We equip rehabilitation clinics and need a lower limb gait rehabilitation robot for adults who cannot yet stand: a tilting bed with two powered leg orthoses and a separate screen.
Every clinic has its own rooms and staff, so one build must suit them all. Patients arrive by ceiling hoist.

1. Volume: 60 a year.
2. The legs are stepped at any bed angle from flat to upright. Flat to upright takes under 60 s.
3. Patients weigh up to 135 kg, are 1.60 to 1.85 m tall and measure up to 380 mm across the hips. A therapist sets the fit without tools.
4. Stepping: up to 50 steps a minute. Hip 15° back to 40° forward, knee straight to 60°, ankle 15° up to 25° down.
5. A harness must be able to carry the patient's whole weight. Later in treatment the patient stands on both feet in the machine.
6. Emergency stops within reach on both sides and at the rear. If the mains or any one part fails, one attendant brings the patient flat and down within two minutes.
7. It rolls through 1,250 mm doorways and works under a 2,700 mm ceiling. Total mass is at most 500 kg with the screen.
8. Supply: one 230 V, 10 A wall outlet. Safety to IEC 60601-1.
9. The patient watches a walking figure on a screen that can stand anywhere, with no cable between it and the robot.
10. Staff wipe the machine with disinfectant between patients.
11. Works cost: 45,000 euro or less. All tooling together: 40,000 euro or less.
12. The maker is a medical equipment builder with machining, sheet metal, welding and assembly. Suppliers nearby cast, forge, extrude, mould, form and print, and others do upholstery, coating, electronics and drives.

The designer's answer:

**Feet that must clear the floor at every angle**

Stepping at any bed angle rules out a treadmill, which only works upright. The legs step in the air, so the machine needs room below the feet.

The legs follow from the patients. Hip to knee is about 0.245 of body height and knee to ankle about the same, so I need roughly 390 to 455 mm for each link. I give the thigh 380 to 465 mm and the shank 325 to 465 mm. The longest leg, hanging straight down with its toe pointed 30°, reaches 1,081 mm below the hip. Over a 190 mm deck, that puts the hip above 1,271 mm.

A fixed tilt axis high enough for that would be simple, but the cushion lies 375 mm ahead of the axis, so the flat bed would be about 1,600 mm high. I therefore lift the bed. The axis stands at 1,020 mm and travels 300 mm down and 220 mm up. The toe then clears the deck by 42 mm at the top, and the flat cushion comes down to 1,095 mm.

**Weight that hangs ahead of its column**

One telescopic column leaves the space under the bed to the legs, but its load is mostly moment. The patient, taken on the hip axis, gives 1,324 N x 0.634 m = 840 N m. The lift frame, bed and legs, about 201 kg at 0.314 m, give 620, and gas springs and struts about 130. Both longest legs held 50° forward add some 290 N m, about 1,880 in all. With 1.3 on the weights for gait that is about 2,400 N m. I order a 190 mm square column for 2,500 N m moving and 6,000 N. The supplier has to confirm that moment.

A column bolted to the chassis would be cheaper, but it alone would take the fore-and-aft push of each stride. Mine stands on four rail carriages, and two struts take that push to the rear of the base. From the bottom of the lift to the top, the struts draw the carriage back by 256 mm, which moves the patient away from the front castors. The carriages are 318 mm apart. 2,400 N m puts about 4.6 kN on each front one, weight included, against a rating of 17.8.

For tilt, the patient at 0.54 m from the axis asks 715 N m, the bed and legs without the lift frame, about 155 kg at 0.30 m, 455, and the forward legs 290, about 1,460 N m in all. One 10 kN actuator on its shortest arm of 99 mm gives 990, so I use two. They need 199 mm of their 200 mm stroke, and their screws hold the bed without power.

The harness hangs from a bent stainless tube. Half the patient on each side, 538 mm ahead of the flange, gives 356 N m at the most, as twist at the flange and as bending past the first bend. Taken wholly as bending, that is 104 MPa in 35 mm tube with a 6 mm wall. A 2 mm wall would see 220, about the yield of 304.

**Six joints beside a patient**

At 50 steps a minute a step lasts 1.2 s. Bending the knee to 60° and back in that time peaks near π x 60 / 1.2 = 157°/s. A 3,000 rpm servo through 100:1 gives 180. Hip and ankle run at 180:1 and reach 100°/s.

The hip's worst case is the flat bed. An orthosis of about 21 kg and a limb of 22 kg, both centred some 0.45 m out, need 190 N m continuously. The drive is rated at 200 and peaks at 350, and its brake holds 1.9 x 180 = 342. At the knee, 10 kg guided at the sole takes 52 of the 82 N m. That leaves 30 for the shank and ankle drive held out flat, which is tight and has to be tested. At the ankle, half the heaviest patient on one forefoot is 662 N x 0.108 m = 71 N m. The brake holds 86, and the peak of 110 moves him.

I choose strain wave reducers because their hollow shaft lets an encoder read the output directly. A motor in line behind the hip reducer would end 590 mm from the middle at the widest setting. Laid parallel and belted, the drive ends at 473 mm. A torque sensor sits between reducer and link, and a steel cam trips a limit switch before it meets a hard stop.

Each link slides on two 16 mm rods. A lever pulls a jaw with two vees onto both, for about 1 kN of hold, against 662 N from a patient standing on both feet and about 200 N at the most from the orthosis itself. Hip width runs on rails with a screw and knob for each side.

**What 60 a year and 40,000 euro of tooling allow**

Frames are S355 tube and plate, sawn or laser-cut and welded. The rail seats are milled in one set-up on the two middle beams, once those are welded together and before the rest of the chassis is added. Drive housings, clamp blocks and the knee's arm are milled from 7075. Large covers are vacuum formed in 3 and 4 mm ABS, which asks for draft and rounded edges and needs six moulds. The joint covers and caps are eleven different shapes, and injection tools for them alone would eat the budget. They are printed in PA12 powder, the covers with 2 mm walls, then filled and painted so that they wipe clean.

Motors, reducers, sensors, rails, column, actuators, castors and supplies are bought.

**Getting down without mains**

Three stop buttons act in series on both channels of a safety relay, which cuts the drives, the 48 V supply and the actuator controller's enable. A 24 V battery backs the tilt and the lift. A spring-return switch on the base runs either one down straight from the battery, past computer and relay.

That shortcut has a danger. A straight 720 mm leg under an upright bed hangs 106 mm above the deck, and the column can sink 300. So the column's feed from that switch passes through a tilt switch that a cam holds open until the bed is within about 15° of flat. A hand crank works the actuators and the column if the battery is dead too.

The loom rises beside the column in a slack loop and turns round the tilt axis. Coiled leads at hip and shank take up the joints' swing and the links' length.

**Building it**

Chassis, castors, rails and trays come first, then column, lift frame and struts. The bed hangs on its two shafts before the actuators are pinned. The joint drives are built on the bench, and each leg goes on as a unit. In service, battery, fuses and plugs lie under a deck hatch. Each of the two trays under the chassis drops out on six screws.

**Check against the brief**

- Volume: processes that need few tools suit 60 a year, but the shop hours for five machines a month have to be worked out.
- Bed: the tilt from 0 to 90° takes 41 s and the whole lift 35 s. In turn, from flat and fully down to upright at the top, they would take 41 + 35 = 76 s, 16 too many. They run together, in 41 s, met. The 24 V supply and the battery's outlet for them are sized for all three motors, at 35 A, 10 A more than the tilt alone would ask. The legs' brakes hold meanwhile: 24 V x 35 A = 840 W then stays within the transformer's 1,500 VA, and a larger one would hardly fit between the beams.
- Patients: link ranges met. Between the thigh pads there is up to 422 mm, met. Settings are by lever, knob, strap or buckle, without tools.
- Stepping: speed met by calculation at the knee and at the hip, whose 55° in a step peak near π/2 x 55 / 1.2 = 72°/s. The ankle's 40° down and back in one step would take π x 40 / 1.2 = 105 of its 100, so its curve has to be worked out or its ratio lowered. Hip -20 to 50° and ankle 20° up to 30° down, met. The knee reaches 80° with the hip forward. With the hip 10° back, the longest leg gets only about 32° before the heel nears the column. A step bends the knee some 15° there, 40° with the hip upright and 60° with it 15° forward. The heel, 542 mm below the knee and 78 behind the shank, then lies at most 542 x sin 40° + 78 x cos 40° = 408 mm behind the hip, and the column 539, so the knee is met.
- Harness: its bar is met by calculation, to be load tested. The harness itself isn't in the model yet and has to be chosen for 135 kg. Standing: missed. The length clamps hold a patient on both feet, but all the weight on one foot, 1,324 N, would slip its clamp. A latch in a toothed bar must hold each link's length instead; its strength has to be worked out. On one forefoot that weight would also turn the ankle, with 1,324 N x 0.108 m = 143 N m against a brake of 86, so the staff draw the harness taut whenever he stands. The brake gives way at 86 / 0.108 = 796 N, and the harness takes the other 528.
- Stops: three. The two at the sides are met. The rear one sits 177 mm above the floor, out of a standing attendant's reach: missed, it must move up to hand height. Lowering without mains or controls: 41 s of tilt and 35 s of lift on the battery, to be tested under load. If an actuator, the column's motor, the spring-return switch or the battery unit fails, only the hand crank is left. That will hardly do it in two minutes, so I count this case as missed. Two cordless drivers for the same sockets must hang beside the crank, run on both tilt actuators at once and then one on the column; their time, how they keep in step, as one actuator alone cannot lift the bed, and a way past a jammed screw have to be worked out.
- Doorway: 1,116 mm over the brake pedals, met. Ceiling: with the lift at the top, about 2,380 mm over the harness bar at the worst tilt, and about 2,680 over the foot plate of the longest leg, 50° forward on the flat bed. The foot of a 1.85 m patient, about 0.152 x 1,850 = 281 mm with 68 of it behind the ankle, ends 45 mm past that plate and would reach about 2,715, 15 mm too high. On the flat bed the controller therefore stops the lift 100 mm below its top, which keeps that foot under about 2,615. The spring-return switch and the crank lay the bed flat past the controller, even from the top. With the lift higher than that, the controller therefore also keeps both hips within 40° forward, where the foot reaches at most 2,715 - 930 x (sin 50° - sin 40°) = 2,600, met.
- Mass: estimated at 360 kg. A sum of the pieces comes nearer 414. Either meets 500, to be weighed.
- Supply: the screen has its own mains cord and would need a second outlet. A medical twin socket on a lead comes with the set and feeds both from one: 6.5 A for the robot and 0.4 for the screen make 6.9 of 10, met. From that socket behind the bed to the screen ahead of it is 3.6 m along the floor and 1.2 m up, so the screen's cord has to be ordered 6 m long. IEC 60601-1: to be tested.
- Screen: on its own cart with a wireless link and no cable to the robot, met. But its 6 m mains cord ties it to the twin socket, so "anywhere" is missed: the cart needs a battery, or the buyer has to be asked whether that reach will do.
- Wiping: covers and backrest are smooth, but some disinfectants crack ABS under stress, so the clinics' own have to be tried on them. Foam pads and webbing straps are to be tested too, and need wipe-clean sleeves if they soak.
- Cost: not costed. Welded frames, formed and printed covers and catalogue drives serve it. Quotes, also for six moulds, a casting pattern and an extrusion die, have to be set against 45,000 and 40,000 euro.

Two weak spots stay. The flat cushion at 1,095 mm suits a hoist, not a slide from a normal bed. The hip has only 5% of continuous torque in hand when the longest leg is held out flat, and that on estimated weights. The mean torque of a stride, which peaks near 280 N m, has to be worked out from weighed parts before release; above 200 the drive must grow.

The model below doesn't have the latch, the drivers, a way past a jammed screw, the harness itself or a rear stop at hand height yet. All five hold up its release, and so does the screen's reach until its cart has a battery or the buyer accepts the cord.

design.py (build123d, millimetres) builds the pieces and their assembly, and ends with product, the parts list, where each made piece names the folder of its shop programs. Part 1 of 5:

FILE: design.py
"""Multi-position gait rehabilitation robot: a tilting bed on a lifting column, two powered leg orthoses and a screen cart."""
import math
from contextlib import contextmanager
from functools import cache
from types import SimpleNamespace

from build123d import *

# The patient faces -y, and +x is the patient's left. "u" is a distance outward from the middle plane.

PATIENT_KG, WEBBING_T = 135, 2

# ---- Base
SKIRT_Z, WAIST_Z, LOBE_Z, DECK_Z, HUMP_Z = 50, 168, 170, 190, 215
BASE_FRONT, BASE_REAR, BASE_U, WAIST_U, BASE_WALL, BASE_DRAFT = -695, 1040, 516, 386, 4, 3
ARCH_U, ARCH_ANGLE = 424, 40  # the skirt rises over the front castors
SLOT_W, SLOT_Y, PLATE_TAIL_Y = 62, (-402, 550), 524  # at the top of the lift the risers stop 27 short of the slots' ends
NOTCH_W, NOTCH_Z, SIDE_NOTCH_Y, LASHING_Z = 124, 84, 535, 71  # over the three lashing brackets
HATCH_U, HATCH_Y, HATCH_LAP, HATCH_T = (116, 290), (0, 620), 16, 3  # over the battery, the fuses and the plugs
POCKET_U, POCKET_Y, POCKET_Z = (402, 502), (660, 835), 102
BEAM_Z, BEAM_W, BEAM_H, BEAM_WALL = 63, 60, 80, 4  # chassis
AXLE_Y, AXLE_U, SILL_U, RAIL_U = (-545, 920), 365, 335, 78
LONG_BEAM = AXLE_Y[1] - AXLE_Y[0] - BEAM_H
CASTOR_U, CASTOR_H, OUTRIGGER_T, PEDAL_REACH = 440, 103, 15, {"front": 118, "rear": 165}
OUTRIGGER_W, OUTRIGGER_REACH, CAP_T, CAP_LAND = 96, 50, 10, 6
CASTOR_PLATE, CASTOR_HOLES = (90, 66, 4), (75, 45)  # a castor's standard top plate
STRIP_T, STRIP_STOCK, DECK_RAIL, DECK_RAIL_Y, TIES_Y = 10, 12, 960, 85, (-330, 85, 500)
RIB_T, RIB_H, RIBS = 4, 60, ((RAIL_U, -1, 185.5), (RAIL_U, 1, 185.5), (SILL_U, -1, 176))  # beam, side and top of the ribs under the deck
JOIST_T, JOIST_H, JOIST_FIRST_Y, JOIST_PITCH, JOISTS = 6, 18, -365, 100, {"left": 4, "right": 10}  # from rib to rib; the hatch spans the rest of the left bay
LOBE_SCREWS_U, COVER_KNOB = (390, 430), (350, 615)
TRAY_T, TRAY_U, TRAY_Y, TRAY_SCREWS_Y = 2, (60, 353), (-420, 680), (-350, 130, 610)
BAY_U = 207  # middle of the electrics bays
SUPPLIES_Y, CONTACTOR_Y, CONTACTORS_U, TRANSFORMER_Y = (-290, -40, 210), 392, (175, 240), 540  # the mains tray, on the right
COMPUTER_Y, CONTROL_BOX_Y, RELAY_Y, SAFETY_Y, BATTERY_Y = -300, -60, 335, 470, 180  # the low-voltage tray, on the left
SUPPLY_HOLES, UNIT_HOLES, RELAY_HOLES, CONTACTOR_HOLES = (50, 150), (80, 176), (90, 30), (35, 60)
SUPPLY_CASE, CONTACTOR_CASE, COMPUTER_CASE, CONTROL_CASE, RELAY_CASE, BATTERY_CASE = (124, 225, 41), (45, 78, 74), (140, 200, 55), (110, 200, 62), (110, 48, 45), (135, 200, 100)
SAFETY_BOARD, SAFETY_HOLES = (110, 150), (100, 140)
PLUGS = {"48 V": (0, 64), "right power": (-38, 26), "left power": (38, 26), "battery": (-40, -60), "computer": (-4, 6), "left signal": (-8, -7), "right signal": (-8, -20), "controller": (-6, -33),
         "relay": (0, -46), "rear stop": (33, -40), "right stop": (33, -24), "left stop": (33, -8)}  # on the safety board
INLET_Y, INLET_Z, INLET_POSTS = 1025, 98, 100
INLET_BOX, INLET_GLAND_Y, INLET_EARTH = 60, 980, (10, 86)
LOWERING_SWITCH, SWITCH_BODY = (205, 835), (58, 90)  # on the rear of the base
CHASSIS_EARTH_X, TRAY_EARTH, BED_EARTH = 30, (277, 640), (150, 1130)  # earth studs
DECK_GROMMET, HEAD_GROMMET, GROMMET_D = (145, 660), (116, 190), 44
RAIL_H, RAIL_PITCH, CARRIAGE_H, CARRIAGE_L, CARRIAGE_HOLES = 17.5, 60, 30, 77.5, (36, 32)  # size 20 profile rail
RAIL_Z = BEAM_Z + BEAM_H + STRIP_T

# ---- Lift
LIFT_RANGE = (-300, 220)  # down, where a hoist lays the patient on the flat bed; up, where the longest leg steps clear of the deck
COLUMN_Y, COLUMN_H, COLUMN_STAGES, STAGE_L, STAGE_FLOOR, COLUMN_HOLES = 204, 730, (190, 171, 152), (425, 410, 410), 16, (90, 120)
GUIDE_FACE, PLATE_WINDOW = 144, 100  # the flats on which the stages guide each other; the opening in the plate at each end of the column
CARRIAGES_Y, RISER_T, PLATE_T, HEAD_U, HEAD_Y = (10, 328), 10, 15, 200, (60, 285)
RISER_SEAT = 0.5  # milled out of the column plate, so that the four carriages lie in one plane
SLED_Z = RAIL_Z + CARRIAGE_H + RISER_T
HEAD_Z = SLED_Z + PLATE_T + COLUMN_H
WING_Y, WING_T, WING_TOP = 150, 10, 908
WING_TUBE, WING_TUBE_U, SADDLE_U, WING_RIB_T = (60, 80), (150, 446), 188, 8  # the torsion box behind each wing: depth and height, its ends, and its ribs
POST_U, POST_W, POST_Y, POST_Z, POST_CAP_T, POST_SCREWS = 485, 60, (50, 90), (500, 810), 5, ((472, 715), (472, 765))
STRUT_T, STRUT_FOOT, STRUT_HEAD = 15, (830, 122), (70, 518)
STRUT_L = math.dist(STRUT_FOOT, STRUT_HEAD)
GAS_U, GAS_FOOT, GAS_HEAD, GAS_BODY = 428, (770, 222), (200, 660), 435
GAS_L = math.dist(GAS_FOOT, GAS_HEAD)
SKIRT_RIM, EAR_Y, EAR_U, SKIRT_BOTTOM, SKIRT_TOP, EAR_TOP, COLUMN_GAP_U = 235, 110, 463, 607, 932, 925, COLUMN_STAGES[0] / 2 + 26
SKIRT_SCREWS, SKIRT_BACK_SCREWS = ((438, 690), (438, 790)), ((330, 730), (330, 868), (170, 868))

# ---- Bed
PIVOT, HORN_PIN, ACTUATOR_PIN = (110, 1020), (20, 1128), (54, 1527)
ACTUATOR_U, ACTUATOR_IN, ACTUATOR_STROKE, FORK, LUG_T = 170, 400, 200, 33, 10
PIN_SHIMS = 3  # of 1 mm each, on a fork of its nominal width
PIN_GRIP = FORK + 2 * LUG_T + PIN_SHIMS + 0.4
CRANK_HEX, CRANK_HOLE, CRANK_STOWED_Z, CRANK_CLIPS_X = 6, (25, 1453), 1580, (-90, 20)  # the hole lines up with an actuator's socket at every tilt
CHEEK_U, CHEEK_T, BEARING_BOLTS, BEARING_ANGLE = 215, 8, 117, 45
TILT_CAM_R, TILT_CAM_DROP, TILT_CAM_FRONT, TILT_CAM_T, TILT_CAM_EYE = 40, 4, 26, 14, 32  # about the tilt axis, on the left outer horn
TILT_CAM_SCREWS, TILT_CAM_BORE, TILT_CAM_PINS = [(-13, -25), (13, -25)], (10, 6), [(-14, 24), (26, -8)]  # its screws, their counterbores, and its locating pins
TILT_SWITCH, TILT_SWITCH_OUT, TILT_SWITCH_HOLES, TILT_SWITCH_GRIP = (30, 50, 16), 60, (20, 8), 12  # its case, how far that stands from the tilt axis, and its screws
PLUNGER_D, PLUNGER_GUIDE, ROLLER, OVERTRAVEL = 8, 20, (12, 4), 1.5  # of that switch
TILT_SWITCH_PEGS, PEG_D, PEG_PLAY = (65, 87), 4, 0.2  # its two locating pegs, from the tilt axis; the cam's pins have the same play
TOP_TUBE, FRONT_TUBE, BED_TUBE = (160, 1572), (-155, 1330), 60
WALL, DRAFT, EDGE, BLEND, SEAM = 3, 1.5, 10, 6, 0.8  # formed covers
BOX_U, BOX_Y, BOX_Z, BADGE, BADGE_D, BADGE_SCREWS = (302, 500), (-248, 170), (962, 1423), (-88, 1160), 155, 76
KNOB_NOTCH, GUARD_NOTCH, BOX_HEEL = (474, 32), (65, 36), 22  # the heel is cut away to keep 25 mm from the lower shroud as the bed tilts
WINDOW_U, WINDOW_Z, PANEL_Y, PANEL_T = (112, 412), (981, 1207), -212, 2
STOP_BUTTON, STOP_BASE_T, HAND_CONTROL = (451, 1188), 14, (70, 1290)  # the hand control hangs on the left side box
HOOD_RIM, HOOD_U, HOOD_FACE, HOOD_NOSE, HOOD_BACK = 185, 299, 115, -188, 215
HOOD_Z, HOOD_SHOULDER, HOOD_TOP, HOOD_TOP_U, HOOD_BACK_Z = 1392, 1630, 1880, 195, 1245
HOOD_ARC, HOOD_RADIUS, HOOD_SCREW_U = (270, 1040), 600, 120
HOOD_FRONT_SCREWS, HOOD_BACK_SCREWS = ((HOOD_FACE, 1695), (HOOD_NOSE, 1405)), (1695, 1305)
GUIDE_U, GUIDE_SCREWS_Z = 120, (1800, 1845)
SPINE_U, SPINE_Y, SPINE_Z, SPINE_BOLTS_Z, BOARD_BOLTS_Z = 70, -205, (1215, 1880), (1292, 1368), (1540, 1830)
PANEL_SCREWS = ((150, 1330), (40, 1150))
BOARD_Y, BOARD_T, FOAM_T, CLOTH_T = -215, 15, 34, 1
BACKREST = [(105, 1130, 22), (105, 1268, 30), (281, 1338, 35), (279, 1650, 120), (170, 1945, 45), (78, 1945, 22), (42, 1908, 45)]
BAR_D, BAR_WALL, BAR_BEND, BAR_FLANGE_T, BAR_BOLTS = 35, 6, 55, 12, (44, 84)
BAR_PATH = [(CHEEK_U + CHEEK_T + BAR_FLANGE_T, 160, 1655), (348, 160, 1655), (342, -90, 1660), (333, -312, 1915), (148, -403, 2014)]
CLAMP_AT, CLAMP_PITCH, CLAMP_STEPS, CLAMP_W, CLAMP_L = 165, 25, 4, 64, 40  # along the top runs of the bar
DRIVE_TRAY_Y, DRIVE_TRAY_T, DRIVES_U, DRIVE_HOLES = -22, 4, (278, 360, 442), 140
DRIVE_TRAY_BOLTS = ((-62, 1090), (-62, 1230))

# ---- Legs: y and z are measured from each joint's axis
HIP_Y, HIP_Z, THIGH, SHANK = -430, 1093, 390, 330
WIDTH_RANGE, THIGH_RANGE, SHANK_RANGE = (-15, 60), (380, 465), (325, 465)
RANGES = {"hip": (-20, 50), "knee": (0, 80), "ankle": (-30, 20)}  # flexion is positive
POSE = {"left": {"hip": 6, "knee": 54, "ankle": 18}, "right": {"hip": -2, "knee": 0, "ankle": 15}}
# The drives ramp down inside the range, by their encoders. A limit switch trips only past its end, and the drive then brakes at peak torque before the hard stop.
TRIP, BRAKING = 1, {"hip": 4, "knee": 5, "ankle": 4}  # degrees from the end of the range to the switch, and from there to the hard stop
HIP_BEAM_Y, HIP_BEAM_T, HIP_RAIL, HIP_RAIL_U, HIP_RAILS_DZ = -155, 20, 300, 240, 85
CARRIER_U, CARRIER_T = 264, 15
CARRIER_DY = HIP_BEAM_Y - CARRIAGE_H - CARRIER_T - HIP_Y
INNER_CHEEK_U, OUTER_CHEEK_U, CHEEK_HALF = (178, 190), (316, 336), 50
CHEEK_BOLTS_DZ, CHEEK_DOWELS_DZ, CHEEK_DOWEL_L = (-42, -18, 18, 42), (-30, 30), 24
SCREW_DY, SCREW_U, SCREW_PITCH, NUT_U, KNOB_U, KNOB_D = 200, 65, 2, (133, 163), 410, 56  # the screws lie 35 mm behind the face of the cushion
TAIL_BOLTS, TAIL_DOWELS = [(x, y) for x in (132, 166) for y in (-41, 41)], [(165, -22), (165, 22)]
DOWEL_D, DOWEL_L, BARREL_DOWELS, BARREL_DOWEL_ANGLE = 6, 16, 76, 60
DIAMOND_D, DIAMOND_LAND, DIAMOND_SHANK = 5.95, 2, 4  # in a 6 H7 hole this head takes up 0.075 of error in the pins' distance
TOP_BAR_DZ, TOP_BAR_SCREWS_U = 103, (213, 236)
LEG_U, ROD_DU, ROD_Y, ROD_D, ROD_PLAY, SCALE_DU = 239, 43, -68, 16, 0.05, 18
BLOCK_Y, RECESS_Y, RECESS_W = (-81, -56), -73, 58
HOLDER_H, HOLDER_W, ROD_SEAT, HOLDER_BOLTS, HOLDER_SCREWS = 70, 112, 45, (10, 35, 60), (20, 50)
HOLDER_DROP = {"thigh": 53, "shank": 100}
CLAMP_Z = {"knee": (52, 122), "ankle": (52, 84)}
CLAMP_U = {"knee": (175, 320), "ankle": (175, 313)}
CLAMP_BOLTS, ANKLE_GROOVE, ROD_BUSH = {"knee": (306, (-25, 0, 25)), "ankle": (261, (-9, 9))}, 3, (18, 15)
COVER_SCREWS_DZ = {"knee": 12.5, "ankle": 9}
SEAT_U = {"hip": OUTER_CHEEK_U[1], "knee": 292, "ankle": 250}
ARM_T, JAW_H, JAW_Y, BARREL_D, CAM_T, SENSOR_T, STOP_W = 16, 20, (-86, -72), 96, 4, 20, 14
SWITCH_OUT, SWITCH_L, SWITCH_NOSE, SWITCH_SCREW, FLAG_OUT, FLAG_W = 8, 20, 2.5, 10, 14, 20  # nose and screw are measured from the sensing spot
ANKLE_MOTOR_ANGLE, SHELL_SEAM_U, SHELL_T = 45, 186, 2
CUFF_U, CUFF_H, CUFF_PAD, CUFF_BAR_T = 167, 190, 6, 12
CUFF_T, CUFF_BEND = {"thigh": 10, "shank": 6}, {"thigh": 20, "shank": 9}
CUFF_RELIEF = {"thigh": (26, 62, 52), "shank": (24, 70, 38)}  # behind the knee the shells are cut back under their pads: between which degrees, and how deep
CUFF_R, CUFF_WRAP = {"thigh": 96, "shank": 66}, {"thigh": (62, 90), "shank": (102, 126)}  # for limbs of 180 and 120; degrees round the lower and the upper half
CUFF_DROP, FLANGE_DROP, FLANGE_H, FLANGE_U = {"thigh": 130, "shank": 80}, {"thigh": 130, "shank": 100}, {"thigh": 100, "shank": 96}, {"thigh": 216, "shank": 208}
CUFF_SCREWS = {"thigh": [(u, dz) for u in (193, 207) for dz in (16, 64, 90)], "shank": [(u, dz) for u in (185, 199) for dz in (18, 78)]}  # below the top of the flange
SOLE_Z, FOOT_T, FOOT_W, FOOT_U, FOOT_BOLTS_Y, FOOT_STRAPS = -65, 12, 110, 104, (-16, 0, 16), ((-56, 42), (-108, 30))
FOOT_DOWELS_Y, HUB_DOWELS = (-29, 29), 30  # pins carry the ankle's torque across each of its three joints
HEEL_CORNER, HEEL_R, HEEL_WALL = (13, 36), 41, 9
BELT_PITCH, HIP_COVER_SCREWS, HIP_FACE_SCREW = 5, (104, 149), (-16, 61)
LID_SCREWS, LID_POST = [(-46, 46), (46, 46)], 100  # the knee's lid stands on two posts
NEAR_POSTS, FAR_POSTS = [(54, -8), (54, 8)], [(63, -10), (63, 10)]  # of the encoder board
# Drive modules: z runs along the joint's axis from the reducer's seat toward its output, x toward the motor
MOTOR_60 = dict(motor=60, pilot=50, motor_pcd=70, motor_screw=5, spindle=14, spindle_l=30, key=5)
SIZE_32 = SimpleNamespace(label="Hip", body=115, flange=147, flange_t=11, pcd=132, screw=5, depth=32.5, out_z=25, out_d=97, out_pcd=72, out_n=12, out_screw=5, in_d=54, in_pcd=45, in_screw=4, in_z=-39.5,
                          shaft=44, bore=36, wall=33, teeth=36, belt=15, pulley_t=17, link_pcd=46, link_screw=8, links=(6, 0), **MOTOR_60, motor_l=155, centres=114,
                          plug_z=75, lead_hole=(73, 40), posts=FAR_POSTS, post_l=35)
SIZE_25 = SimpleNamespace(label="Large", body=90, flange=115, flange_t=9, pcd=102, screw=4, depth=27.5, out_z=21, out_d=76, out_pcd=57, out_n=12, out_screw=4, in_d=42, in_pcd=35.5, in_screw=3, in_z=-33.5,
                          shaft=35, bore=29, wall=28, teeth=30, belt=9, pulley_t=12, link_pcd=34, link_screw=6, links=(6, 0), **MOTOR_60, motor_l=125, centres=101,
                          plug_z=50, lead_hole=(60, 36), posts=NEAR_POSTS, post_l=25)
SIZE_20 = SimpleNamespace(label="Small", body=74, flange=95, flange_t=8, pcd=84, screw=3, depth=25.5, out_z=19, out_d=62, out_pcd=46, out_n=8, out_screw=4, in_d=34, in_pcd=27.5, in_screw=3, in_z=-31.5,
                          shaft=26, bore=21, wall=26, teeth=24, belt=9, pulley_t=12, link_pcd=26, link_screw=6, links=(4, 45), motor=40, pilot=30, motor_pcd=46, motor_screw=4, spindle=8, spindle_l=25, key=3, motor_l=100,
                          centres=85, plug_z=45, lead_hole=(64, 27), posts=NEAR_POSTS, post_l=25)
GEAR = {"hip": SIZE_32, "knee": SIZE_25, "ankle": SIZE_20}
BELTS = {"hip": (20, 74), "knee": (30, 70), "ankle": (16, 54)}  # teeth of the motor pulley and of the belt
MOTOR_FLOOR, MAGNET_GAP, SENSOR_PILOT = 8, 3, (8, 2)  # the sensor's spigot: how much wider than the reducer's shaft, and how deep in its output
MOTOR_EAR, NUT_PLATE_T = 7, 5  # at knee and ankle the belt runs over the motor's screws, so they go in from the motor's side
GROOVE_R, GROOVE_DEPTH, GROOVE_FLANK, TIP_R = 1.65, 2.16, 6, 0.48  # HTD 5M

# ---- Screen cart, about the foot of its column; its front is -y
CART_AT, CART_TURN = (1384, -1380), -112
CART_TIPS, CART_CASTOR_H, CART_DOME, CART_CROWN, CART_PAD_Z = ((315, -368), (236, 160)), 112, 880, (-150, 232), 226
CART_COLUMN, CART_COLUMN_H, CART_PORTS, CART_FLUTE = (100, 62), 1210, 16, (20, 2)
SCREEN, SCREEN_Z, VESA, SHELF, SHELF_Z = (985, 548, 82), 1336, 200, (465, 285, 8), 954
FLOOR_SOCKET, LEAD_COIL = (464, 2081), (170, 1930, 135)


# ================================================================ Features
X, Y, Z = Vector(1, 0, 0), Vector(0, 1, 0), Vector(0, 0, 1)
ON = (Align.CENTER, Align.CENTER, Align.MIN)
SIDES = (("left", 1), ("right", -1))
CLEAR = {3: 3.4, 4: 4.5, 5: 5.5, 6: 6.6, 8: 9, 10: 11, 12: 13.5, 14: 15.5}
PITCH = {3: 0.5, 4: 0.7, 5: 0.8, 6: 1, 8: 1.25, 10: 1.5, 12: 1.75, 14: 2, 16: 2, 20: 1.5}  # M20 is the fine thread of a cable gland
HEAD = {3: 5.5, 4: 7, 5: 8.5, 6: 10, 8: 13, 10: 16, 12: 18}
LEAD_IN = 0.5
RECORD = SimpleNamespace(holes=[], blank=None, profile=None, drilled=True)  # hole table, flat blank and turned profile of the piece last built


def polar(r, angle, about=(0, 0)):
    return about[0] + r * math.cos(math.radians(angle)), about[1] + r * math.sin(math.radians(angle))


def ring(pcd, count, z, start=0):
    return [(*polar(pcd / 2, start + 360 * k / count), z) for k in range(count)]


def grid(dx, dy, z, about=(0, 0)):
    return [(about[0] + i * dx / 2, about[1] + j * dy / 2, z) for i in (-1, 1) for j in (-1, 1)]


def mirrored(half):
    """A closed outline from its +x half."""
    return half + [(-p[0], *p[1:]) for p in reversed(half)]


def joined(arcs):
    """The face inside corner arcs (start, middle, end) and the straights between them."""
    edges = []
    for (a, m, b), (c, _, _) in zip(arcs, arcs[1:] + arcs[:1]):
        if (a - b).length > 1e-6:
            edges.append(Edge.make_three_point_arc(a, m, b))
        if (b - c).length > 1e-6:
            edges.append(Edge.make_line(b, c))
    face = Face(Wire(edges))
    return face if face.normal_at().Z > 0 else -face


def outline(corners, radius=0):
    """A polygon (x, y) or (x, y, r) with rounded corners."""
    points, arcs = [Vector(c[0], c[1]) for c in corners], []
    for k, corner in enumerate(corners):
        p, r = points[k], corner[2] if len(corner) > 2 else radius
        a, b = (points[k - 1] - p).normalized(), (points[(k + 1) % len(points)] - p).normalized()
        half = math.acos(max(-1, min(1, a.dot(b)))) / 2
        arcs.append((p + a * (r / math.tan(half)), p + (a + b).normalized() * (r / math.sin(half) - r), p + b * (r / math.tan(half))) if r else (p, p, p))
    return joined(arcs)


def wrapped(circles):
    """The outline that runs anticlockwise round circles (x, y, r); a negative r is a hollow corner."""
    ways, arcs = [], []
    for a, b in zip(circles, circles[1:] + circles[:1]):
        ways.append(math.degrees(math.atan2(b[1] - a[1], b[0] - a[0]) - math.acos((a[2] - b[2]) / math.dist(a[:2], b[:2]))))
    for k, (x, y, r) in enumerate(circles):
        turn = (ways[k] - ways[k - 1]) % 360 - (360 if r < 0 else 0)
        arcs.append(tuple(Vector(*polar(r, ways[k - 1] + turn * f, (x, y))) for f in (0, 0.5, 1)))
    return joined(arcs)


def disc(d, at=(0, 0)):
    return Pos(*at) * Face(Wire.make_circle(d / 2))


def oblong(x0, x1, y0, y1, r=0):
    return outline([(x0, y0), (x1, y0), (x1, y1), (x0, y1)], r)


def slot(a, b, width):
    return wrapped([(*a, width / 2), (*b, width / 2)])


def hexagon(flats):
    return outline([polar(flats / math.sqrt(3), 60 * k) for k in range(6)])


def prism(face, start, end, along="z"):
    """A sketch drawn in (x, y), (y, z) or (x, z), from start to end along the third axis."""
    plane, way = {"z": (Plane.XY, Z), "x": (Plane.YZ, X), "y": (Plane.XZ, Y)}[along]
    return Solid.extrude(Pos(way * start) * (plane * face), way * (end - start))


def boss(face, start, end, along="z", mode=Mode.ADD):
    plane, way = {"z": (Plane.XY, Z), "x": (Plane.YZ, X), "y": (Plane.XZ, Y)}[along]
    faces = face if isinstance(face, list) else [face]
    extrude([Pos(way * start) * (plane * f) for f in faces], amount=abs(end - start), dir=way * math.copysign(1, end - start), mode=mode)


def pocket(face, start, end, along="z"):
    boss(face, start, end, along, Mode.SUBTRACT)


def turned(profile):
    """A profile (r, z) or (r, z, corner radius) revolved about z."""
    RECORD.profile = profile
    revolve(Plane.XZ * outline(profile), Axis.Z)


def holes(spots, way, d, depth, kind="plain", bore=None, sink=0):
    """Holes from spots along way. kind: plain, tapped or fit (H7, with a lead-in); bore: a counterbore (d, depth); sink: a countersink's diameter."""
    sink = d + 2 * LEAD_IN if kind == "fit" and not sink else sink
    mouth = [(bore[0] / 2, 0), (bore[0] / 2, bore[1]), (d / 2, bore[1])] if bore else [(sink / 2, 0), (d / 2, (sink - d) / 2)] if sink else [(d / 2, 0)]
    RECORD.holes += [dict(at=Vector(s), way=Vector(way), d=d, depth=depth, kind=kind, bore=bore, sink=sink) for s in spots]
    if RECORD.drilled:
        tool = Solid.revolve(Plane.XZ * outline([(0, 0), *mouth, (d / 2, depth), (0, depth)]), 360, Axis.Z)
        add([Plane(s, z_dir=way).location * tool for s in spots], mode=Mode.SUBTRACT)


def tapped(spots, way, size, depth):
    holes(spots, way, size, depth, "tapped")


def clearance(spots, way, size, depth, **mouth):
    holes(spots, way, CLEAR[size], depth, **mouth)


def dowel_holes(spots, way, depth=DOWEL_L / 2, blind=False, host=False):
    """A blind hole runs on a little past its pin. A host's second hole takes the shank of a diamond pin."""
    for k, spot in enumerate(spots):
        d = DIAMOND_SHANK if host and k else DOWEL_D
        holes([spot], way, d, depth, "fit")
        if blind and RECORD.drilled:
            r, end = d / 2, depth + 0.5
            drill = Solid.revolve(Plane.XZ * outline([(0, 0), (r, 0), (r, end), (0, end + 0.6 * r)]), 360, Axis.Z)
            add(Plane(spot, z_dir=way).location * drill, mode=Mode.SUBTRACT)


def other_hand(piece, about=Plane.YZ):
    """The mirror image of a piece, and of its hole table."""
    flip = lambda v: v - about.z_dir * (2 * v.dot(about.z_dir))
    for hole in RECORD.holes:
        hole.update(at=flip(hole["at"]), way=flip(hole["way"]))
    return mirror(piece, about)


def box_tube(w, h, wall, start, end, along):
    boss(oblong(-w / 2, w / 2, -h / 2, h / 2, 2 * wall), start, end, along)
    pocket(oblong(wall - w / 2, w / 2 - wall, wall - h / 2, h / 2 - wall, wall), start, end, along)


def allowance(angle, radius, t):
    """The length of flat that a bend takes up."""
    return math.radians(abs(angle)) * (radius + t * (0.38 if radius <= t else 0.43 if radius <= 3 * t else 0.5))


def slanting_cut(section, axis, rise, angle):
    """A section screwed about an axis along y, a little past both ends of its angle."""
    return Solid.make_loft([(Pos(0, rise * k / 10, 0) * section.rotate(axis, angle * k / 10)).outer_wire() for k in range(-1, 12)])


def folded(blank, t, bends):
    """Sheet from a flat blank. Its bends (x where it starts, angle, inner radius) run along y; all before the first stays flat."""
    RECORD.blank = (blank, t, bends)
    between = lambda a, b: [f for f in (blank & oblong(a, b, -3000, 3000)).faces()] if blank.bounding_box().max.X > a + 1e-6 else []
    place, x, pieces = Location(), -3000, []
    for start, angle, radius in bends:
        pieces += [place * Solid.extrude(f, Z * t) for f in between(x, start)]
        length = allowance(angle, radius, t)
        axis = Axis((start, 0, t + radius if angle > 0 else -radius), (0, -1 if angle > 0 else 1, 0))
        steps = [start, *sorted({round(v.X, 9) for v in blank.vertices() if start + 0.01 < v.X < start + length - 0.01}), start + length]
        for a, b in zip(steps, steps[1:]):
            for strip in between(a, b):
                near, far = (sorted(v.Y for v in strip.vertices() if abs(v.X - x) < 0.02) for x in (a, b))
                begun, sweep_ = abs(angle) * (a - start) / length, abs(angle) * (b - a) / length
                section = lambda y0, y1, over=0: (Pos(start, 0, 0) * (Plane.YZ * oblong(y0, y1, -over, t + over))).rotate(axis, begun)
                band = Solid.revolve(section(min(near + far), max(near + far)), sweep_, axis)
                for y0, y1, out in ((near[0], far[0], -1), (near[-1], far[-1], 1)):
                    if abs(y1 - y0) > 0.01:  # a slanting edge rolls into a helix
                        band -= slanting_cut(section(y0, y0 + out * (abs(y1 - y0) + 1), 1), axis, y1 - y0, sweep_)
                pieces.append(place * band)
        place, x = place * Pos(axis.position) * Rot(0, -angle, 0) * Pos(-axis.position) * Pos(-length, 0, 0), start + length
    add(pieces + [place * Solid.extrude(f, Z * t) for f in between(x, 3000)])


def form(plane, corners, height, inset, facets=(), draft=DRAFT, edge=EDGE, within=None):
    """One convex swell of a formed cover: corners at its rim, drafted walls, facets (point, normal) and rounded edges, set in by inset."""
    points = [Vector(*c) for c in corners]
    middle = sum(points, Vector()) / len(points)
    walls = [(plane.from_local_coords((0, 0, height)), plane.z_dir), *((Vector(p), Vector(n).normalized()) for p, n in facets)]
    for a, b in zip(points, points[1:] + points[:1]):
        out = (b - a).cross(Z).normalized()
        out = out * math.copysign(math.cos(math.radians(draft)), out.dot(a - middle)) + Z * math.sin(math.radians(draft))
        walls.append((plane.from_local_coords(a), plane.from_local_coords(out) - plane.origin))
    swell = plane.location * prism(oblong(-2500, 2500, -2500, 2500), -5, height + 10)
    for point, normal in walls:
        swell = swell.split(Plane(point - normal * inset, z_dir=normal), Keep.BOTTOM)
    swell = (swell & within if within else swell).solid()
    return swell.fillet(edge - inset, [e for e in swell.edges() if plane.to_local_coords(e.center()).Z > -4.9])


def blended(swells, inset):
    """Swells fused one by one, with the creases between them rounded."""
    body = swells[0]
    for swell in swells[1:]:
        both = body.fuse(swell).solid()
        body = both.fillet(BLEND + inset, new_edges(body, swell, combined=both))
    return body


def shell(body, wall, trim):
    """A formed cover: its body, less the same set in by the wall, trimmed to a box."""
    add(body(0))
    add(body(wall), mode=Mode.SUBTRACT)
    add(trim, mode=Mode.INTERSECT)


def pillow(face, start, end, edge, along="x"):
    """A prism whose edges are rounded at its far end."""
    body, axis = prism(face, start, end, along), {"x": Axis.X, "y": Axis.Y, "z": Axis.Z}[along]
    return body.fillet(edge, body.faces().sort_by(axis)[-1 if end > start else 0].edges())


def inset(face, by):
    return Face(face.outer_wire().offset_2d(-by)) if by else face


# ================================================================ Chassis
def make_cross_beam():
    with BuildPart() as beam:
        box_tube(BEAM_H, BEAM_H, BEAM_WALL, -AXLE_U, AXLE_U, "x")
        tapped([(x, BEAM_H / 2, z - BEAM_Z - BEAM_H / 2) for x, z in ((-INLET_POSTS / 2, INLET_Z), (INLET_POSTS / 2, INLET_Z), INLET_EARTH)], -Y, 4, BEAM_WALL)
        tapped([(CHASSIS_EARTH_X, 0, BEAM_H / 2)], -Z, 4, BEAM_WALL)
    return beam.part


def make_long_beam():
    with BuildPart() as beam:
        box_tube(BEAM_W, BEAM_H, BEAM_WALL, -LONG_BEAM / 2, LONG_BEAM / 2, "y")
        tapped([(0, y - sum(AXLE_Y) / 2, -BEAM_H / 2) for y in TRAY_SCREWS_Y], Z, 4, BEAM_WALL)
    return beam.part


def make_beam_tie():
    with BuildPart() as tie:
        box_tube(BEAM_H, BEAM_W, BEAM_WALL, BEAM_W / 2 - RAIL_U, RAIL_U - BEAM_W / 2, "x")
    return tie.part


def make_deck_rib():
    with BuildPart() as rib:
        boss(oblong(-RIB_T / 2, RIB_T / 2, -RIB_H, 0), -DECK_RAIL / 2, DECK_RAIL / 2, "y")
    return rib.part


def make_deck_joist():
    """Bears a 135 kg step in its middle at 150 MPa; its outer end follows the deck's bank."""
    inner, outer, (_, _, top), (_, _, low) = RAIL_U + BEAM_W / 2 + RIB_T, SILL_U - BEAM_W / 2 - RIB_T, *RIBS[1:]
    with BuildPart() as joist:
        boss(outline([(inner, top - JOIST_H), (outer, top - JOIST_H), (outer, low), (outer - 14, top, 10), (inner, top)]), -JOIST_T / 2, JOIST_T / 2)
    return joist.part


def rail_holes(length):
    count = round(length / RAIL_PITCH)
    return [(k - (count - 1) / 2) * RAIL_PITCH for k in range(count)]


def make_rail_strip():
    with BuildPart() as strip:
        Box(DECK_RAIL, 35, STRIP_STOCK, align=ON)
        pocket(oblong(-DECK_RAIL, DECK_RAIL, -10, 20), STRIP_T, STRIP_STOCK)  # the rail's seat and its reference edge
        tapped([(x, 0, STRIP_T) for x in rail_holes(DECK_RAIL)], -Z, 5, STRIP_T)
    return strip.part


def lashing_bracket(length):
    """A hoop that reaches from a beam into a notch of the skirt."""
    with BuildPart() as hoop:
        boss(outline([(0, -55), (length, -55, 5), (length, 55, 5), (0, 55), (0, 43), (length - 12, 43, 4), (length - 12, -43, 4), (0, -43)]), 0, 10)
    return hoop.part


def make_front_lashing_bracket():
    return lashing_bracket(78)


def make_side_lashing_bracket():
    return lashing_bracket(28)


def make_beam_cap():
    """Shuts the end of a cross beam, and leads the outrigger's moment into all four of its walls."""
    half, high = OUTRIGGER_W / 2 + CAP_LAND, BEAM_H / 2 + CAP_LAND
    with BuildPart() as cap:
        boss(oblong(-half, half, -high, high, 8), 0, CAP_T)
    return cap.part


def make_outrigger():
    root, half = AXLE_U + CAP_T - CASTOR_U, OUTRIGGER_W / 2
    with BuildPart() as plate:
        boss(outline([(root, -half), (OUTRIGGER_REACH, -half, 14), (OUTRIGGER_REACH, half, 14), (root, half)]), 0, OUTRIGGER_T)
        tapped(grid(*CASTOR_HOLES, 0), Z, 8, OUTRIGGER_T)
    return plate.part


def make_lobe_block():
    height, half = LOBE_Z - BASE_WALL - CASTOR_H - OUTRIGGER_T, (LOBE_SCREWS_U[1] - LOBE_SCREWS_U[0]) / 2
    with BuildPart() as block:
        Box(2 * half + 16, 15, height, align=ON)
        tapped([(s * half, 0, height) for s in (-1, 1)], -Z, 6, 14)
    return block.part


def make_cover_boss():
    height = WAIST_Z - BASE_WALL - BEAM_Z - BEAM_H
    with BuildPart() as post:
        Cylinder(10, height, align=ON)
        tapped([(0, 0, height)], -Z, 8, height)
    return post.part


def make_strut_lug():
    y, z, root = *STRUT_FOOT, AXLE_Y[1] - OUTRIGGER_W / 2
    with BuildPart() as lug:
        boss(wrapped([(0, 0, 17), (root - y, CASTOR_H + 1 - z, 0), (root - y, CASTOR_H + OUTRIGGER_T - z, 0), (root - y + 14, CASTOR_H + OUTRIGGER_T - z, 0), (root - y + 10, 13, 4)]), 0, STRUT_T)
        holes([(0, 0, STRUT_T)], -Z, 14, STRUT_T, "fit")
    return lug.part


def make_gas_spring_lug():
    y, z = AXLE_Y[1] - GAS_FOOT[0], CASTOR_H + OUTRIGGER_T - GAS_FOOT[1]
    with BuildPart() as lug:
        boss(wrapped([(0, 0, 13), (y - 44, z, 0), (y + 10, z, 0), (y, z + 30, 10)]), 0, LUG_T)
        tapped([(0, 0, LUG_T)], -Z, 6, LUG_T)
    return lug.part


def floor_tray(side, spots):
    """A tray under the chassis, with a lip at its rear; drawn with x along the base. spots: (u, y, hole)."""
    lip = (RAIL_U + 36, SILL_U - 36)
    corners = [(TRAY_Y[0], TRAY_U[0], 6), (TRAY_Y[1] - 8, TRAY_U[0], 6), (TRAY_Y[1] - 8, lip[0]), (TRAY_Y[1] + 30, lip[0], 4),
               (TRAY_Y[1] + 30, lip[1], 4), (TRAY_Y[1] - 8, lip[1]), (TRAY_Y[1] - 8, TRAY_U[1], 6), (TRAY_Y[0], TRAY_U[1], 6)]
    spots = spots + [(*TRAY_EARTH, 4.5)] + [(u, y, 5) for u in (RAIL_U, SILL_U) for y in TRAY_SCREWS_Y]
    vents = [slot((y, -side * (BAY_U - 50)), (y, -side * (BAY_U + 50)), 6) for y in (-410, -168, 660)]
    with BuildPart() as tray:
        folded(outline([(c[0], -side * c[1], *c[2:]) for c in corners]).cut(*vents, *(disc(d, (y, -side * u)) for u, y, d in spots)), TRAY_T, [(TRAY_Y[1], 90, TRAY_T)])
    return tray.part


def make_supply_tray():
    spots = [p for y in SUPPLIES_Y for p in grid(*SUPPLY_HOLES, 4.5, (BAY_U, y))] + [p for u in CONTACTORS_U for p in grid(*CONTACTOR_HOLES, 4.5, (u, CONTACTOR_Y))]
    return floor_tray(-1, spots + [(BAY_U, TRANSFORMER_Y, 9)])


def make_control_tray():
    spots = [p for y in (COMPUTER_Y, CONTROL_BOX_Y, BATTERY_Y) for p in grid(*UNIT_HOLES, 4.5, (BAY_U, y))]
    return floor_tray(1, spots + grid(*RELAY_HOLES, 4.5, (BAY_U, RELAY_Y)) + grid(*SAFETY_HOLES, 3.4, (BAY_U, SAFETY_Y)))


def make_inlet_box():
    """Welded to the rear cross beam and shut by the inlet's plate, it keeps fingers from the mains terminals."""
    with BuildPart() as box:
        box_tube(INLET_BOX, INLET_BOX, BEAM_WALL, AXLE_Y[1] + BEAM_H / 2, INLET_Y - 0.5, "y")
        tapped([(0, INLET_GLAND_Y, INLET_BOX / 2)], -Z, 20, BEAM_WALL)
    return box.part


def make_inlet_plate():
    with BuildPart() as plate:
        boss(oblong(-62, 62, -36, 36, 5), 0, 3)
        pocket([oblong(-14, 14, -24, 24, 1), *(disc(CLEAR[4], (s * INLET_POSTS / 2, 0)) for s in (-1, 1))], 0, 3)  # cut-out for an IEC C14 inlet with switch and fuse
        tapped([(s * 20, 0, 3) for s in (-1, 1)], -Z, 3, 3)
    return plate.part


# ================================================================ Base cover
HUMP_SLOPE = ((BASE_U - 4, 128), 48)  # where the rear lobes start to lean in, and by how much
REAR_BUTTON = Plane(Vector(-HUMP_SLOPE[0][0], 955, HUMP_SLOPE[0][1]) + Vector(math.cos(math.radians(HUMP_SLOPE[1])), 0, math.sin(math.radians(HUMP_SLOPE[1]))) * 66,
                    x_dir=Y, z_dir=(-math.sin(math.radians(HUMP_SLOPE[1])), 0, math.cos(math.radians(HUMP_SLOPE[1]))))


def base_body(by):
    floor = Plane.XY.offset(SKIRT_Z)
    waist = form(floor, mirrored([(WAIST_U, -656), (WAIST_U, 900)]), WAIST_Z - SKIRT_Z, by, [((0, -654, 102), (0, -1, 1))], BASE_DRAFT)
    banks = [((s * 325, 0, WAIST_Z), (s * 0.7, 0, 1)) for s in (-1, 1)] + [((s * 325, -425, WAIST_Z), (s * 0.5, -0.5, 1)) for s in (-1, 1)] + [((0, -485, WAIST_Z), (0, -0.7, 1))]
    deck = form(floor, mirrored([(360, -560), (360, 850)]), DECK_Z - SKIRT_Z, by, banks, BASE_DRAFT)
    lobe = [(228, BASE_FRONT), (ARCH_U, BASE_FRONT), (BASE_U, -605), (BASE_U, -435), (370, -240), (112, -240), (112, -580)]
    lobes = [form(floor, [(s * u, y) for u, y in lobe], LOBE_Z - SKIRT_Z, by, draft=BASE_DRAFT) for s in (-1, 1)]
    (u, z), lean = HUMP_SLOPE
    slopes = [((s * u, 0, z), (s * math.sin(math.radians(lean)), 0, math.cos(math.radians(lean)))) for s in (-1, 1)] + [((0, 668, 150), (0, -1, 0.9))]
    hump = form(floor, mirrored([(360, 655), (BASE_U, 805), (BASE_U, 1000), (470, BASE_REAR)]), HUMP_Z - SKIRT_Z, by, slopes, BASE_DRAFT)
    return blended([waist, deck, *lobes, hump], by)


BASE_NOTCHES = [(oblong(-NOTCH_W / 2, NOTCH_W / 2, -690, -630), NOTCH_Z), (oblong(-40, 40, BASE_REAR - 18, BASE_REAR + 12), 132)]
BASE_NOTCHES += [(oblong(s * (WAIST_U - 16), s * (WAIST_U + 14), SIDE_NOTCH_Y - NOTCH_W / 2, SIDE_NOTCH_Y + NOTCH_W / 2), NOTCH_Z) for s in (-1, 1)]
BASE_NOTCHES += [(oblong(s * (CASTOR_U - 26), s * (CASTOR_U + 26), BASE_REAR - 18, BASE_REAR + 12), 112) for s in (-1, 1)]  # for the rear brake pedals
HATCH_OPENING = oblong(HATCH_U[0] + HATCH_LAP, HATCH_U[1] - HATCH_LAP, HATCH_Y[0] + HATCH_LAP, HATCH_Y[1] - HATCH_LAP, 12)


def hatch_screws(z):
    return [(u, y, z) for u in (HATCH_U[0] + HATCH_LAP / 2 + 1, HATCH_U[1] - HATCH_LAP / 2) for y in (HATCH_Y[0] + 30, sum(HATCH_Y) / 2, HATCH_Y[1] - 30)]


def make_service_hatch():
    with BuildPart() as hatch:
        boss(oblong(*HATCH_U, *HATCH_Y, 14), 0, HATCH_T)
        clearance(hatch_screws(HATCH_T), -Z, 4, HATCH_T)
    return hatch.part


def make_base_cover():
    rise = 120 * math.tan(math.radians(ARCH_ANGLE))
    with BuildPart() as cover:
        shell(base_body, BASE_WALL, prism(oblong(-600, 600, -800, 1200), SKIRT_Z, 300))
        pocket([oblong(s * RAIL_U - SLOT_W / 2, s * RAIL_U + SLOT_W / 2, *SLOT_Y, 10) for s in (-1, 1)], WAIST_Z, DECK_Z)
        pocket([oblong(s * POCKET_U[0], s * POCKET_U[1], *POCKET_Y, 10) for s in (-1, 1)], POCKET_Z, HUMP_Z + 1)
        pocket(HATCH_OPENING, DECK_Z - BASE_WALL, DECK_Z)
        holes(hatch_screws(DECK_Z), -Z, 5.6, BASE_WALL)
        for notch, top in BASE_NOTCHES:
            pocket(notch, SKIRT_Z, top)
        pocket([outline([(s * ARCH_U, SKIRT_Z), (s * (ARCH_U + 120), SKIRT_Z), (s * (ARCH_U + 120), SKIRT_Z + rise)]) for s in (-1, 1)], BASE_FRONT - 5, -250, "y")
        clearance([(s * u, AXLE_Y[0], LOBE_Z) for s in (-1, 1) for u in LOBE_SCREWS_U], -Z, 6, BASE_WALL)
        holes([(s * COVER_KNOB[0], COVER_KNOB[1], WAIST_Z) for s in (-1, 1)], -Z, 11, BASE_WALL)
        holes([(*DECK_GROMMET, DECK_Z)], -Z, GROMMET_D, BASE_WALL)
        holes([REAR_BUTTON.origin], -REAR_BUTTON.z_dir, 22.5, BASE_WALL)
        holes([(*LOWERING_SWITCH, HUMP_Z)], -Z, 22.5, BASE_WALL)
    return cover.part


# ================================================================ Lift
def sled_bolts(u, z):
    return [p for y in CARRIAGES_Y for p in grid(CARRIAGE_HOLES[1], CARRIAGE_HOLES[0], z, (u, y - COLUMN_Y))]


def make_riser():
    with BuildPart() as riser:
        boss(oblong(-25, 25, CARRIAGES_Y[0] - COLUMN_Y - 30, CARRIAGES_Y[1] - COLUMN_Y + 30), 0, RISER_T + RISER_SEAT)
        clearance(sled_bolts(0, RISER_T + RISER_SEAT), -Z, 5, RISER_T + RISER_SEAT)
    return riser.part


def make_column_plate():
    with BuildPart() as plate:  # its two tails cover the rear of the deck slots
        boss(oblong(-RAIL_U - 28, RAIL_U + 28, CARRIAGES_Y[0] - COLUMN_Y - 32, PLATE_TAIL_Y - COLUMN_Y, 10), 0, PLATE_T)
        pocket(oblong(34 - RAIL_U, RAIL_U - 34, CARRIAGES_Y[1] - COLUMN_Y + 32, PLATE_TAIL_Y, 20), 0, PLATE_T)
        pocket(disc(PLATE_WINDOW), 0, PLATE_T)
        pocket([oblong(s * (RAIL_U - 26), s * (RAIL_U + 30), -400, 400) for s in (-1, 1)], 0, RISER_SEAT)
        clearance(sled_bolts(-RAIL_U, PLATE_T) + sled_bolts(RAIL_U, PLATE_T), -Z, 5, PLATE_T)
        clearance(grid(*COLUMN_HOLES, 0), Z, 10, PLATE_T, sink=22.4 + 2 * RISER_SEAT)
    return plate.part

def make_head_plate():
    with BuildPart() as plate:
        boss(oblong(-HEAD_U, HEAD_U, HEAD_Y[0] - COLUMN_Y, HEAD_Y[1] - COLUMN_Y, 6), 0, PLATE_T)
        pocket(disc(GROMMET_D, (HEAD_GROMMET[0], HEAD_GROMMET[1] - COLUMN_Y)), 0, PLATE_T)  # way for the loom
        pocket(disc(PLATE_WINDOW), 0, PLATE_T)
        clearance(grid(*COLUMN_HOLES, PLATE_T), -Z, 10, PLATE_T)
    return plate.part


HORN_SET_ANGLE, HORN_JIG_HOLES = 40, [(-26, -40), (62, -44), (-62, 52)]


def make_horn():
    foot, pin = HEAD_Z + PLATE_T - PIVOT[1], (HORN_PIN[0] - PIVOT[0], HORN_PIN[1] - PIVOT[1])
    with BuildPart() as horn:
        boss(wrapped([(-44, foot, 0), (HEAD_Y[1] - PIVOT[0] - 6, foot, 0), (HEAD_Y[1] - PIVOT[0] - 6, foot + 16, 0), (110, 52, -80), (0, 0, 36), (*pin, 20), (-88, -14, -40)]), 0, LUG_T)
        holes([(0, 0, LUG_T)], -Z, 30, LUG_T, "fit")
        holes([(*pin, LUG_T)], -Z, 12, LUG_T, "fit")
        clearance([(*p, LUG_T) for p in HORN_JIG_HOLES], -Z, 6, LUG_T)
        tapped([(*p, LUG_T) for p in TILT_CAM_SCREWS], -Z, 5, LUG_T)
        dowel_holes([(*p, LUG_T) for p in TILT_CAM_PINS], -Z, LUG_T)
        tapped([(*polar(39, HORN_SET_ANGLE), LUG_T / 2)], -Vector(*polar(1, HORN_SET_ANGLE)), 5, 25)
    return horn.part


def make_tilt_cam():
    """Its rim holds the tilt switch open until the roller runs onto the flat at its rear. Its front is cut back for a bearing's bolt to pass as the bed is hung."""
    r = TILT_CAM_R
    with BuildPart() as cam:
        boss(disc(2 * r), 0, TILT_CAM_T)
        pocket([oblong(r - TILT_CAM_DROP, r, -r, r), oblong(-r, -TILT_CAM_FRONT, -r, r), disc(TILT_CAM_EYE)], 0, TILT_CAM_T)
        clearance([(*p, TILT_CAM_T) for p in TILT_CAM_SCREWS], -Z, 5, TILT_CAM_T, bore=TILT_CAM_BORE)
        holes([(*p, TILT_CAM_T) for p in TILT_CAM_PINS], -Z, DOWEL_D + PEG_PLAY, TILT_CAM_T)
    return cam.part


WING_BACK = WING_Y + WING_T
WING_TUBE_AT = (WING_BACK + WING_TUBE[0] / 2, WING_TOP - WING_TUBE[1] / 2)


def make_wing():
    low, end = WING_TOP - WING_TUBE[1] - 8, WING_TUBE_U[1] + WING_RIB_T
    with BuildPart() as wing:
        boss(outline([(130, HEAD_Z), (130, low, 10), (262, low, 20), (318, 708, 20), (392, 640, 10), (end, 640, 6), (end, 698, 4), (486, 698, 6), (486, 782, 6), (end, 782, 4), (end, WING_TOP, 10),
                      (HEAD_U, WING_TOP, 6), (HEAD_U, HEAD_Z)]), 0, WING_T)
        pocket([oblong(210, 400, low + 26, WING_TOP - 18, 12), outline([(308, 800), (352, 742), (352, 712), (380, 690), (408, 690), (408, 800)], 8)], 0, WING_T)
        clearance([(*p, WING_T) for p in POST_SCREWS], -Z, 8, WING_T)
        tapped([(*p, WING_T) for p in SKIRT_SCREWS + SKIRT_BACK_SCREWS[:1]], -Z, 5, WING_T)
    return wing.part


def make_wing_tube():
    """Takes the strut's push to the head plate as torsion."""
    (depth, height), half = WING_TUBE, (WING_TUBE_U[1] - WING_TUBE_U[0]) / 2
    with BuildPart() as tube:
        box_tube(depth, height, BEAM_WALL, -half, half, "x")
        tapped([(u - sum(WING_TUBE_U) / 2, depth / 2, 0) for u, _ in SKIRT_BACK_SCREWS[1:]], -Y, 5, BEAM_WALL)
    return tube.part


def make_wing_root_rib():
    """Shuts the tube's inner end, under the inner horn."""
    (depth, height), low = WING_TUBE, WING_TOP - WING_TUBE[1] - CAP_LAND
    with BuildPart() as rib:
        boss(outline([(WING_BACK, HEAD_Z), (WING_BACK, low), (WING_BACK + depth + CAP_LAND, low, 8), (WING_BACK + depth + CAP_LAND, HEAD_Z)]), 0, WING_RIB_T)
    return rib.part


def make_wing_saddle():
    """Stands between the tube and the head plate, under the outer horn."""
    with BuildPart() as saddle:
        boss(oblong(WING_BACK, WING_BACK + WING_TUBE[0] - 6, WING_TOP, HEAD_Z), 0, WING_RIB_T)
    return saddle.part


def make_wing_end_rib():
    """Shuts the tube's outer end, and runs down beside the post's screws."""
    rear, foot = WING_BACK + WING_TUBE[0] + CAP_LAND, POST_SCREWS[0][1] - 17
    with BuildPart() as rib:
        boss(outline([(WING_BACK, WING_TOP + 4), (WING_BACK, foot), (WING_BACK + 16, foot, 6), (rear, WING_TOP - WING_TUBE[1] - 20, 20), (rear, WING_TOP + 4, 8)]), 0, WING_RIB_T)
    return rib.part


def make_wing_lug():
    root = WING_Y + WING_T - GAS_HEAD[0]
    with BuildPart() as lug:
        boss(wrapped([(0, 0, 13), (root, 30, 0), (root, -16, 0)]), 0, LUG_T)
        tapped([(0, 0, LUG_T)], -Z, 6, LUG_T)
    return lug.part


def post(side):
    pin_y, pin_z = STRUT_HEAD
    with BuildPart() as bar:
        boss(oblong(-POST_W / 2, POST_W / 2, *POST_Y, 3), *POST_Z)
        pocket(oblong(-8, 8, POST_Z[0] - 10, POST_Z[0] + 72, 5), *POST_Y, "y")
        tapped([(side * (u - POST_U), POST_Y[1], z) for u, z in POST_SCREWS], -Y, 8, 22)
        holes([(side * POST_W / 2, pin_y, pin_z)], X * -side, 12, 22, "fit")
        tapped([(-side * POST_W / 2, pin_y, pin_z)], X * side, 10, 22)
    return bar.part


def make_left_post():
    return post(1)


def make_right_post():
    return other_hand(post(1))


def make_post_cap():
    with BuildPart() as cap:
        boss(oblong(-POST_W / 2 - 1, POST_W / 2 + 1, POST_Y[0] - 1, POST_Y[1] + 1, 4), 0, POST_CAP_T)
    return cap.part


def make_post_spacer():
    length = WING_Y - POST_Y[1]
    with BuildPart() as spacer:
        turned([(4.5, 0), (8.5, 0), (9, 0.5), (9, length - 0.5), (8.5, length), (4.5, length)])
    return spacer.part


def make_strut():
    with BuildPart() as strut:
        boss(wrapped([(0, 0, 13), (STRUT_L - 260, -213, -200), (STRUT_L - 70, 0, 22), (STRUT_L, 0, 16), (STRUT_L - 70, 0, 22), (STRUT_L - 260, 213, -200)]), 0, STRUT_T)
        tapped([(0, 0, STRUT_T)], -Z, 10, STRUT_T)
        holes([(STRUT_L, 0, STRUT_T)], -Z, 14, STRUT_T, "fit")
    return strut.part


STUB_U = (ACTUATOR_U - FORK / 2 - LUG_T - 3, CHEEK_U + CHEEK_T + 44)


def make_tilt_shaft():
    inner, outer = STUB_U
    with BuildPart() as shaft:  # a stub in each pair of horns; the bearings align themselves
        turned([(0, inner), (14, inner), (14.99, inner + 1), (14.99, outer - 1), (14, outer), (0, outer)])
    return shaft.part


def make_actuator_pin():
    """Its grip spans the widest fork that plate, spacer and coat can give; shims under its head take up what is left."""
    grip = PIN_GRIP
    with BuildPart() as pin:  # groove for a DIN 6799 size 10 clip
        turned([(0, 4), (8.5, 4), (9, 3.5), (9, 0), (5.98, 0), (5.98, -grip), (5, -grip), (5, -grip - 1.3), (5.98, -grip - 1.3), (5.98, -grip - 4), (5, -grip - 5), (0, -grip - 5)])
    return pin.part


# ================================================================ Lower shroud
def skirt_body(by):
    rim, low = Plane.XZ.offset(-SKIRT_RIM), SKIRT_BOTTOM - 40
    face = lambda u0, u1, top: [(u0, low), (u1, low), (u1, top), (u0, top)]
    swells = [form(rim, face(-300, 300, SKIRT_TOP - 4), SKIRT_RIM - 135, by), form(rim, face(-236, 236, SKIRT_TOP - 2), SKIRT_RIM - 40, by),
              form(rim, face(-232, 232, SKIRT_TOP), SKIRT_RIM + 5, by, [((0, 40, 850), (0, -1, -0.85))])]
    for s in (-1, 1):
        swells.append(form(rim, face(s * 225, s * EAR_U, EAR_TOP - 5), SKIRT_RIM - EAR_Y, by, [((s * 281, EAR_Y, 0), (-s * 0.6, -1, 0))]))
        swells.append(form(rim, face(s * 286, s * (EAR_U - 4), EAR_TOP), SKIRT_RIM - 78, by, [((0, EAR_Y, 850), (0, -1, -0.6))]))
    return swells[0].fuse(*swells[1:])


SKIRT_STEP, SKIRT_RAMP, SKIRT_SLOT, SKIRT_MOUTH = (362, 630), 28, (693, 787, WING_Y - 14), (204, 50)


def skirt_ramp(side):
    """The slanting end of the step in the shroud's lower edge."""
    (u, top), run = SKIRT_STEP, SKIRT_RAMP
    low = 2 * SKIRT_BOTTOM - top
    return outline([(side * (u - 30), low), (side * (u + 2 * run), low), (side * u, top, 12), (side * (u - 30), top)])


def make_lower_shroud():
    with BuildPart() as cover:
        shell(skirt_body, WALL, prism(oblong(-500, 500, -50, SKIRT_RIM - SEAM), SKIRT_BOTTOM, 1000))
        pocket(oblong(10 - SKIRT_STEP[0], SKIRT_STEP[0] - 10, 0, 300), SKIRT_BOTTOM, SKIRT_STEP[1])
        pocket([skirt_ramp(s) for s in (-1, 1)], EAR_Y - 2, EAR_Y + WALL + 1, "y")
        pocket(oblong(-SKIRT_MOUTH[0], SKIRT_MOUTH[0], SKIRT_MOUTH[1], 300, 12), 915, 940)
        pocket([oblong(s * 450, s * 480, *SKIRT_SLOT[:2]) for s in (-1, 1)], SKIRT_SLOT[2], SKIRT_RIM, "y")
        holes([(s * u, EAR_Y, z) for s in (-1, 1) for u, z in SKIRT_SCREWS], Y, 6.5, WALL)
    return cover.part


def make_lower_back_panel():
    with BuildPart() as panel:  # one on each side of the column
        boss(outline([(COLUMN_GAP_U, SKIRT_BOTTOM, 5), (GAS_U - 26, SKIRT_BOTTOM, 5), (GAS_U - 26, 690, 8), (GAS_U + 16, 690, 8), (GAS_U + 16, SKIRT_BOTTOM, 5), (EAR_U, SKIRT_BOTTOM, 5),
                      (EAR_U, EAR_TOP - 4, 10), (COLUMN_GAP_U, EAR_TOP - 4, 5)]), 0, WALL)
        pocket([disc(6.5, p) for p in SKIRT_BACK_SCREWS], 0, WALL)
    return panel.part


# ================================================================ Bed frame
def bearing_bolts():
    return [polar(s * BEARING_BOLTS / 2, BEARING_ANGLE, PIVOT) for s in (-1, 1)]


def bar_bolts(z):
    return grid(*BAR_BOLTS, z, BAR_PATH[0][1:])


def tilt_switch_screws(z, about=(0, 0)):
    pitch, edge = TILT_SWITCH_HOLES
    return [(about[0] + s * pitch / 2, about[1] + TILT_SWITCH_OUT + edge, z) for s in (-1, 1)]


def make_bed_cheek():
    front = HIP_BEAM_Y + HIP_BEAM_T + LUG_T
    with BuildPart() as cheek:
        boss(outline([(front, 978), (35, 978, 20), (60, 955, 20), (125, 965, 40), (174, 1035, 40), (174, 1240, 30), (211, 1284, 10), (211, 1720, 8), (119, 1720, 6), (119, 1600, 30),
                      (-70, 1515, 80), (-184, 1420, 6), (-184, 1290, 10), (front, 1240, 20)]), 0, CHEEK_T)
        pocket([outline([(-95, 1275), (160, 1275), (160, 1502), (60, 1502), (-50, 1462), (-95, 1420)], 20), outline([(0, 1090), (80, 1090), (125, 1135), (125, 1235), (0, 1235)], 18), disc(46, PIVOT)], 0, CHEEK_T)
        pocket(disc(20, ACTUATOR_PIN), 0, CHEEK_T)  # lets the drill and the reamer reach the welded lugs
        clearance([(*p, CHEEK_T) for p in bearing_bolts()], -Z, 14, CHEEK_T)
        tapped([(*BED_EARTH, CHEEK_T), *tilt_switch_screws(CHEEK_T, PIVOT)], -Z, 4, CHEEK_T)
        holes([(PIVOT[0], PIVOT[1] + r, CHEEK_T) for r in TILT_SWITCH_PEGS], -Z, PEG_D + PEG_PLAY, CHEEK_T)
        clearance(bar_bolts(CHEEK_T), -Z, 10, CHEEK_T)
        tapped([(*p, CHEEK_T) for p in DRIVE_TRAY_BOLTS], -Z, 6, CHEEK_T)
    return cheek.part


def make_bed_tube():
    with BuildPart() as tube:
        box_tube(BED_TUBE, BED_TUBE, 4, -CHEEK_U, CHEEK_U, "x")
    return tube.part


def make_cover_bar():
    with BuildPart() as bar:
        Box(2 * CHEEK_U, 30, 8, align=ON)
        tapped([(s * HOOD_SCREW_U, 0, 8) for s in (-1, 1)], -Z, 5, 8)
    return bar.part


def make_actuator_lug():
    y, z = TOP_TUBE[0] - BED_TUBE / 2 - ACTUATOR_PIN[0], TOP_TUBE[1] - BED_TUBE / 2 - ACTUATOR_PIN[1]
    with BuildPart() as lug:
        boss(wrapped([(0, 0, 19), (y + 42, z - 10, 6), (y + 48, z, 0), (y, z, 0), (y, z + 46, 0)]), 0, LUG_T)
        holes([(0, 0, LUG_T)], -Z, 12, LUG_T, "fit")
    return lug.part


BEAM_BOLTS_DZ = (-52, 0, 52)
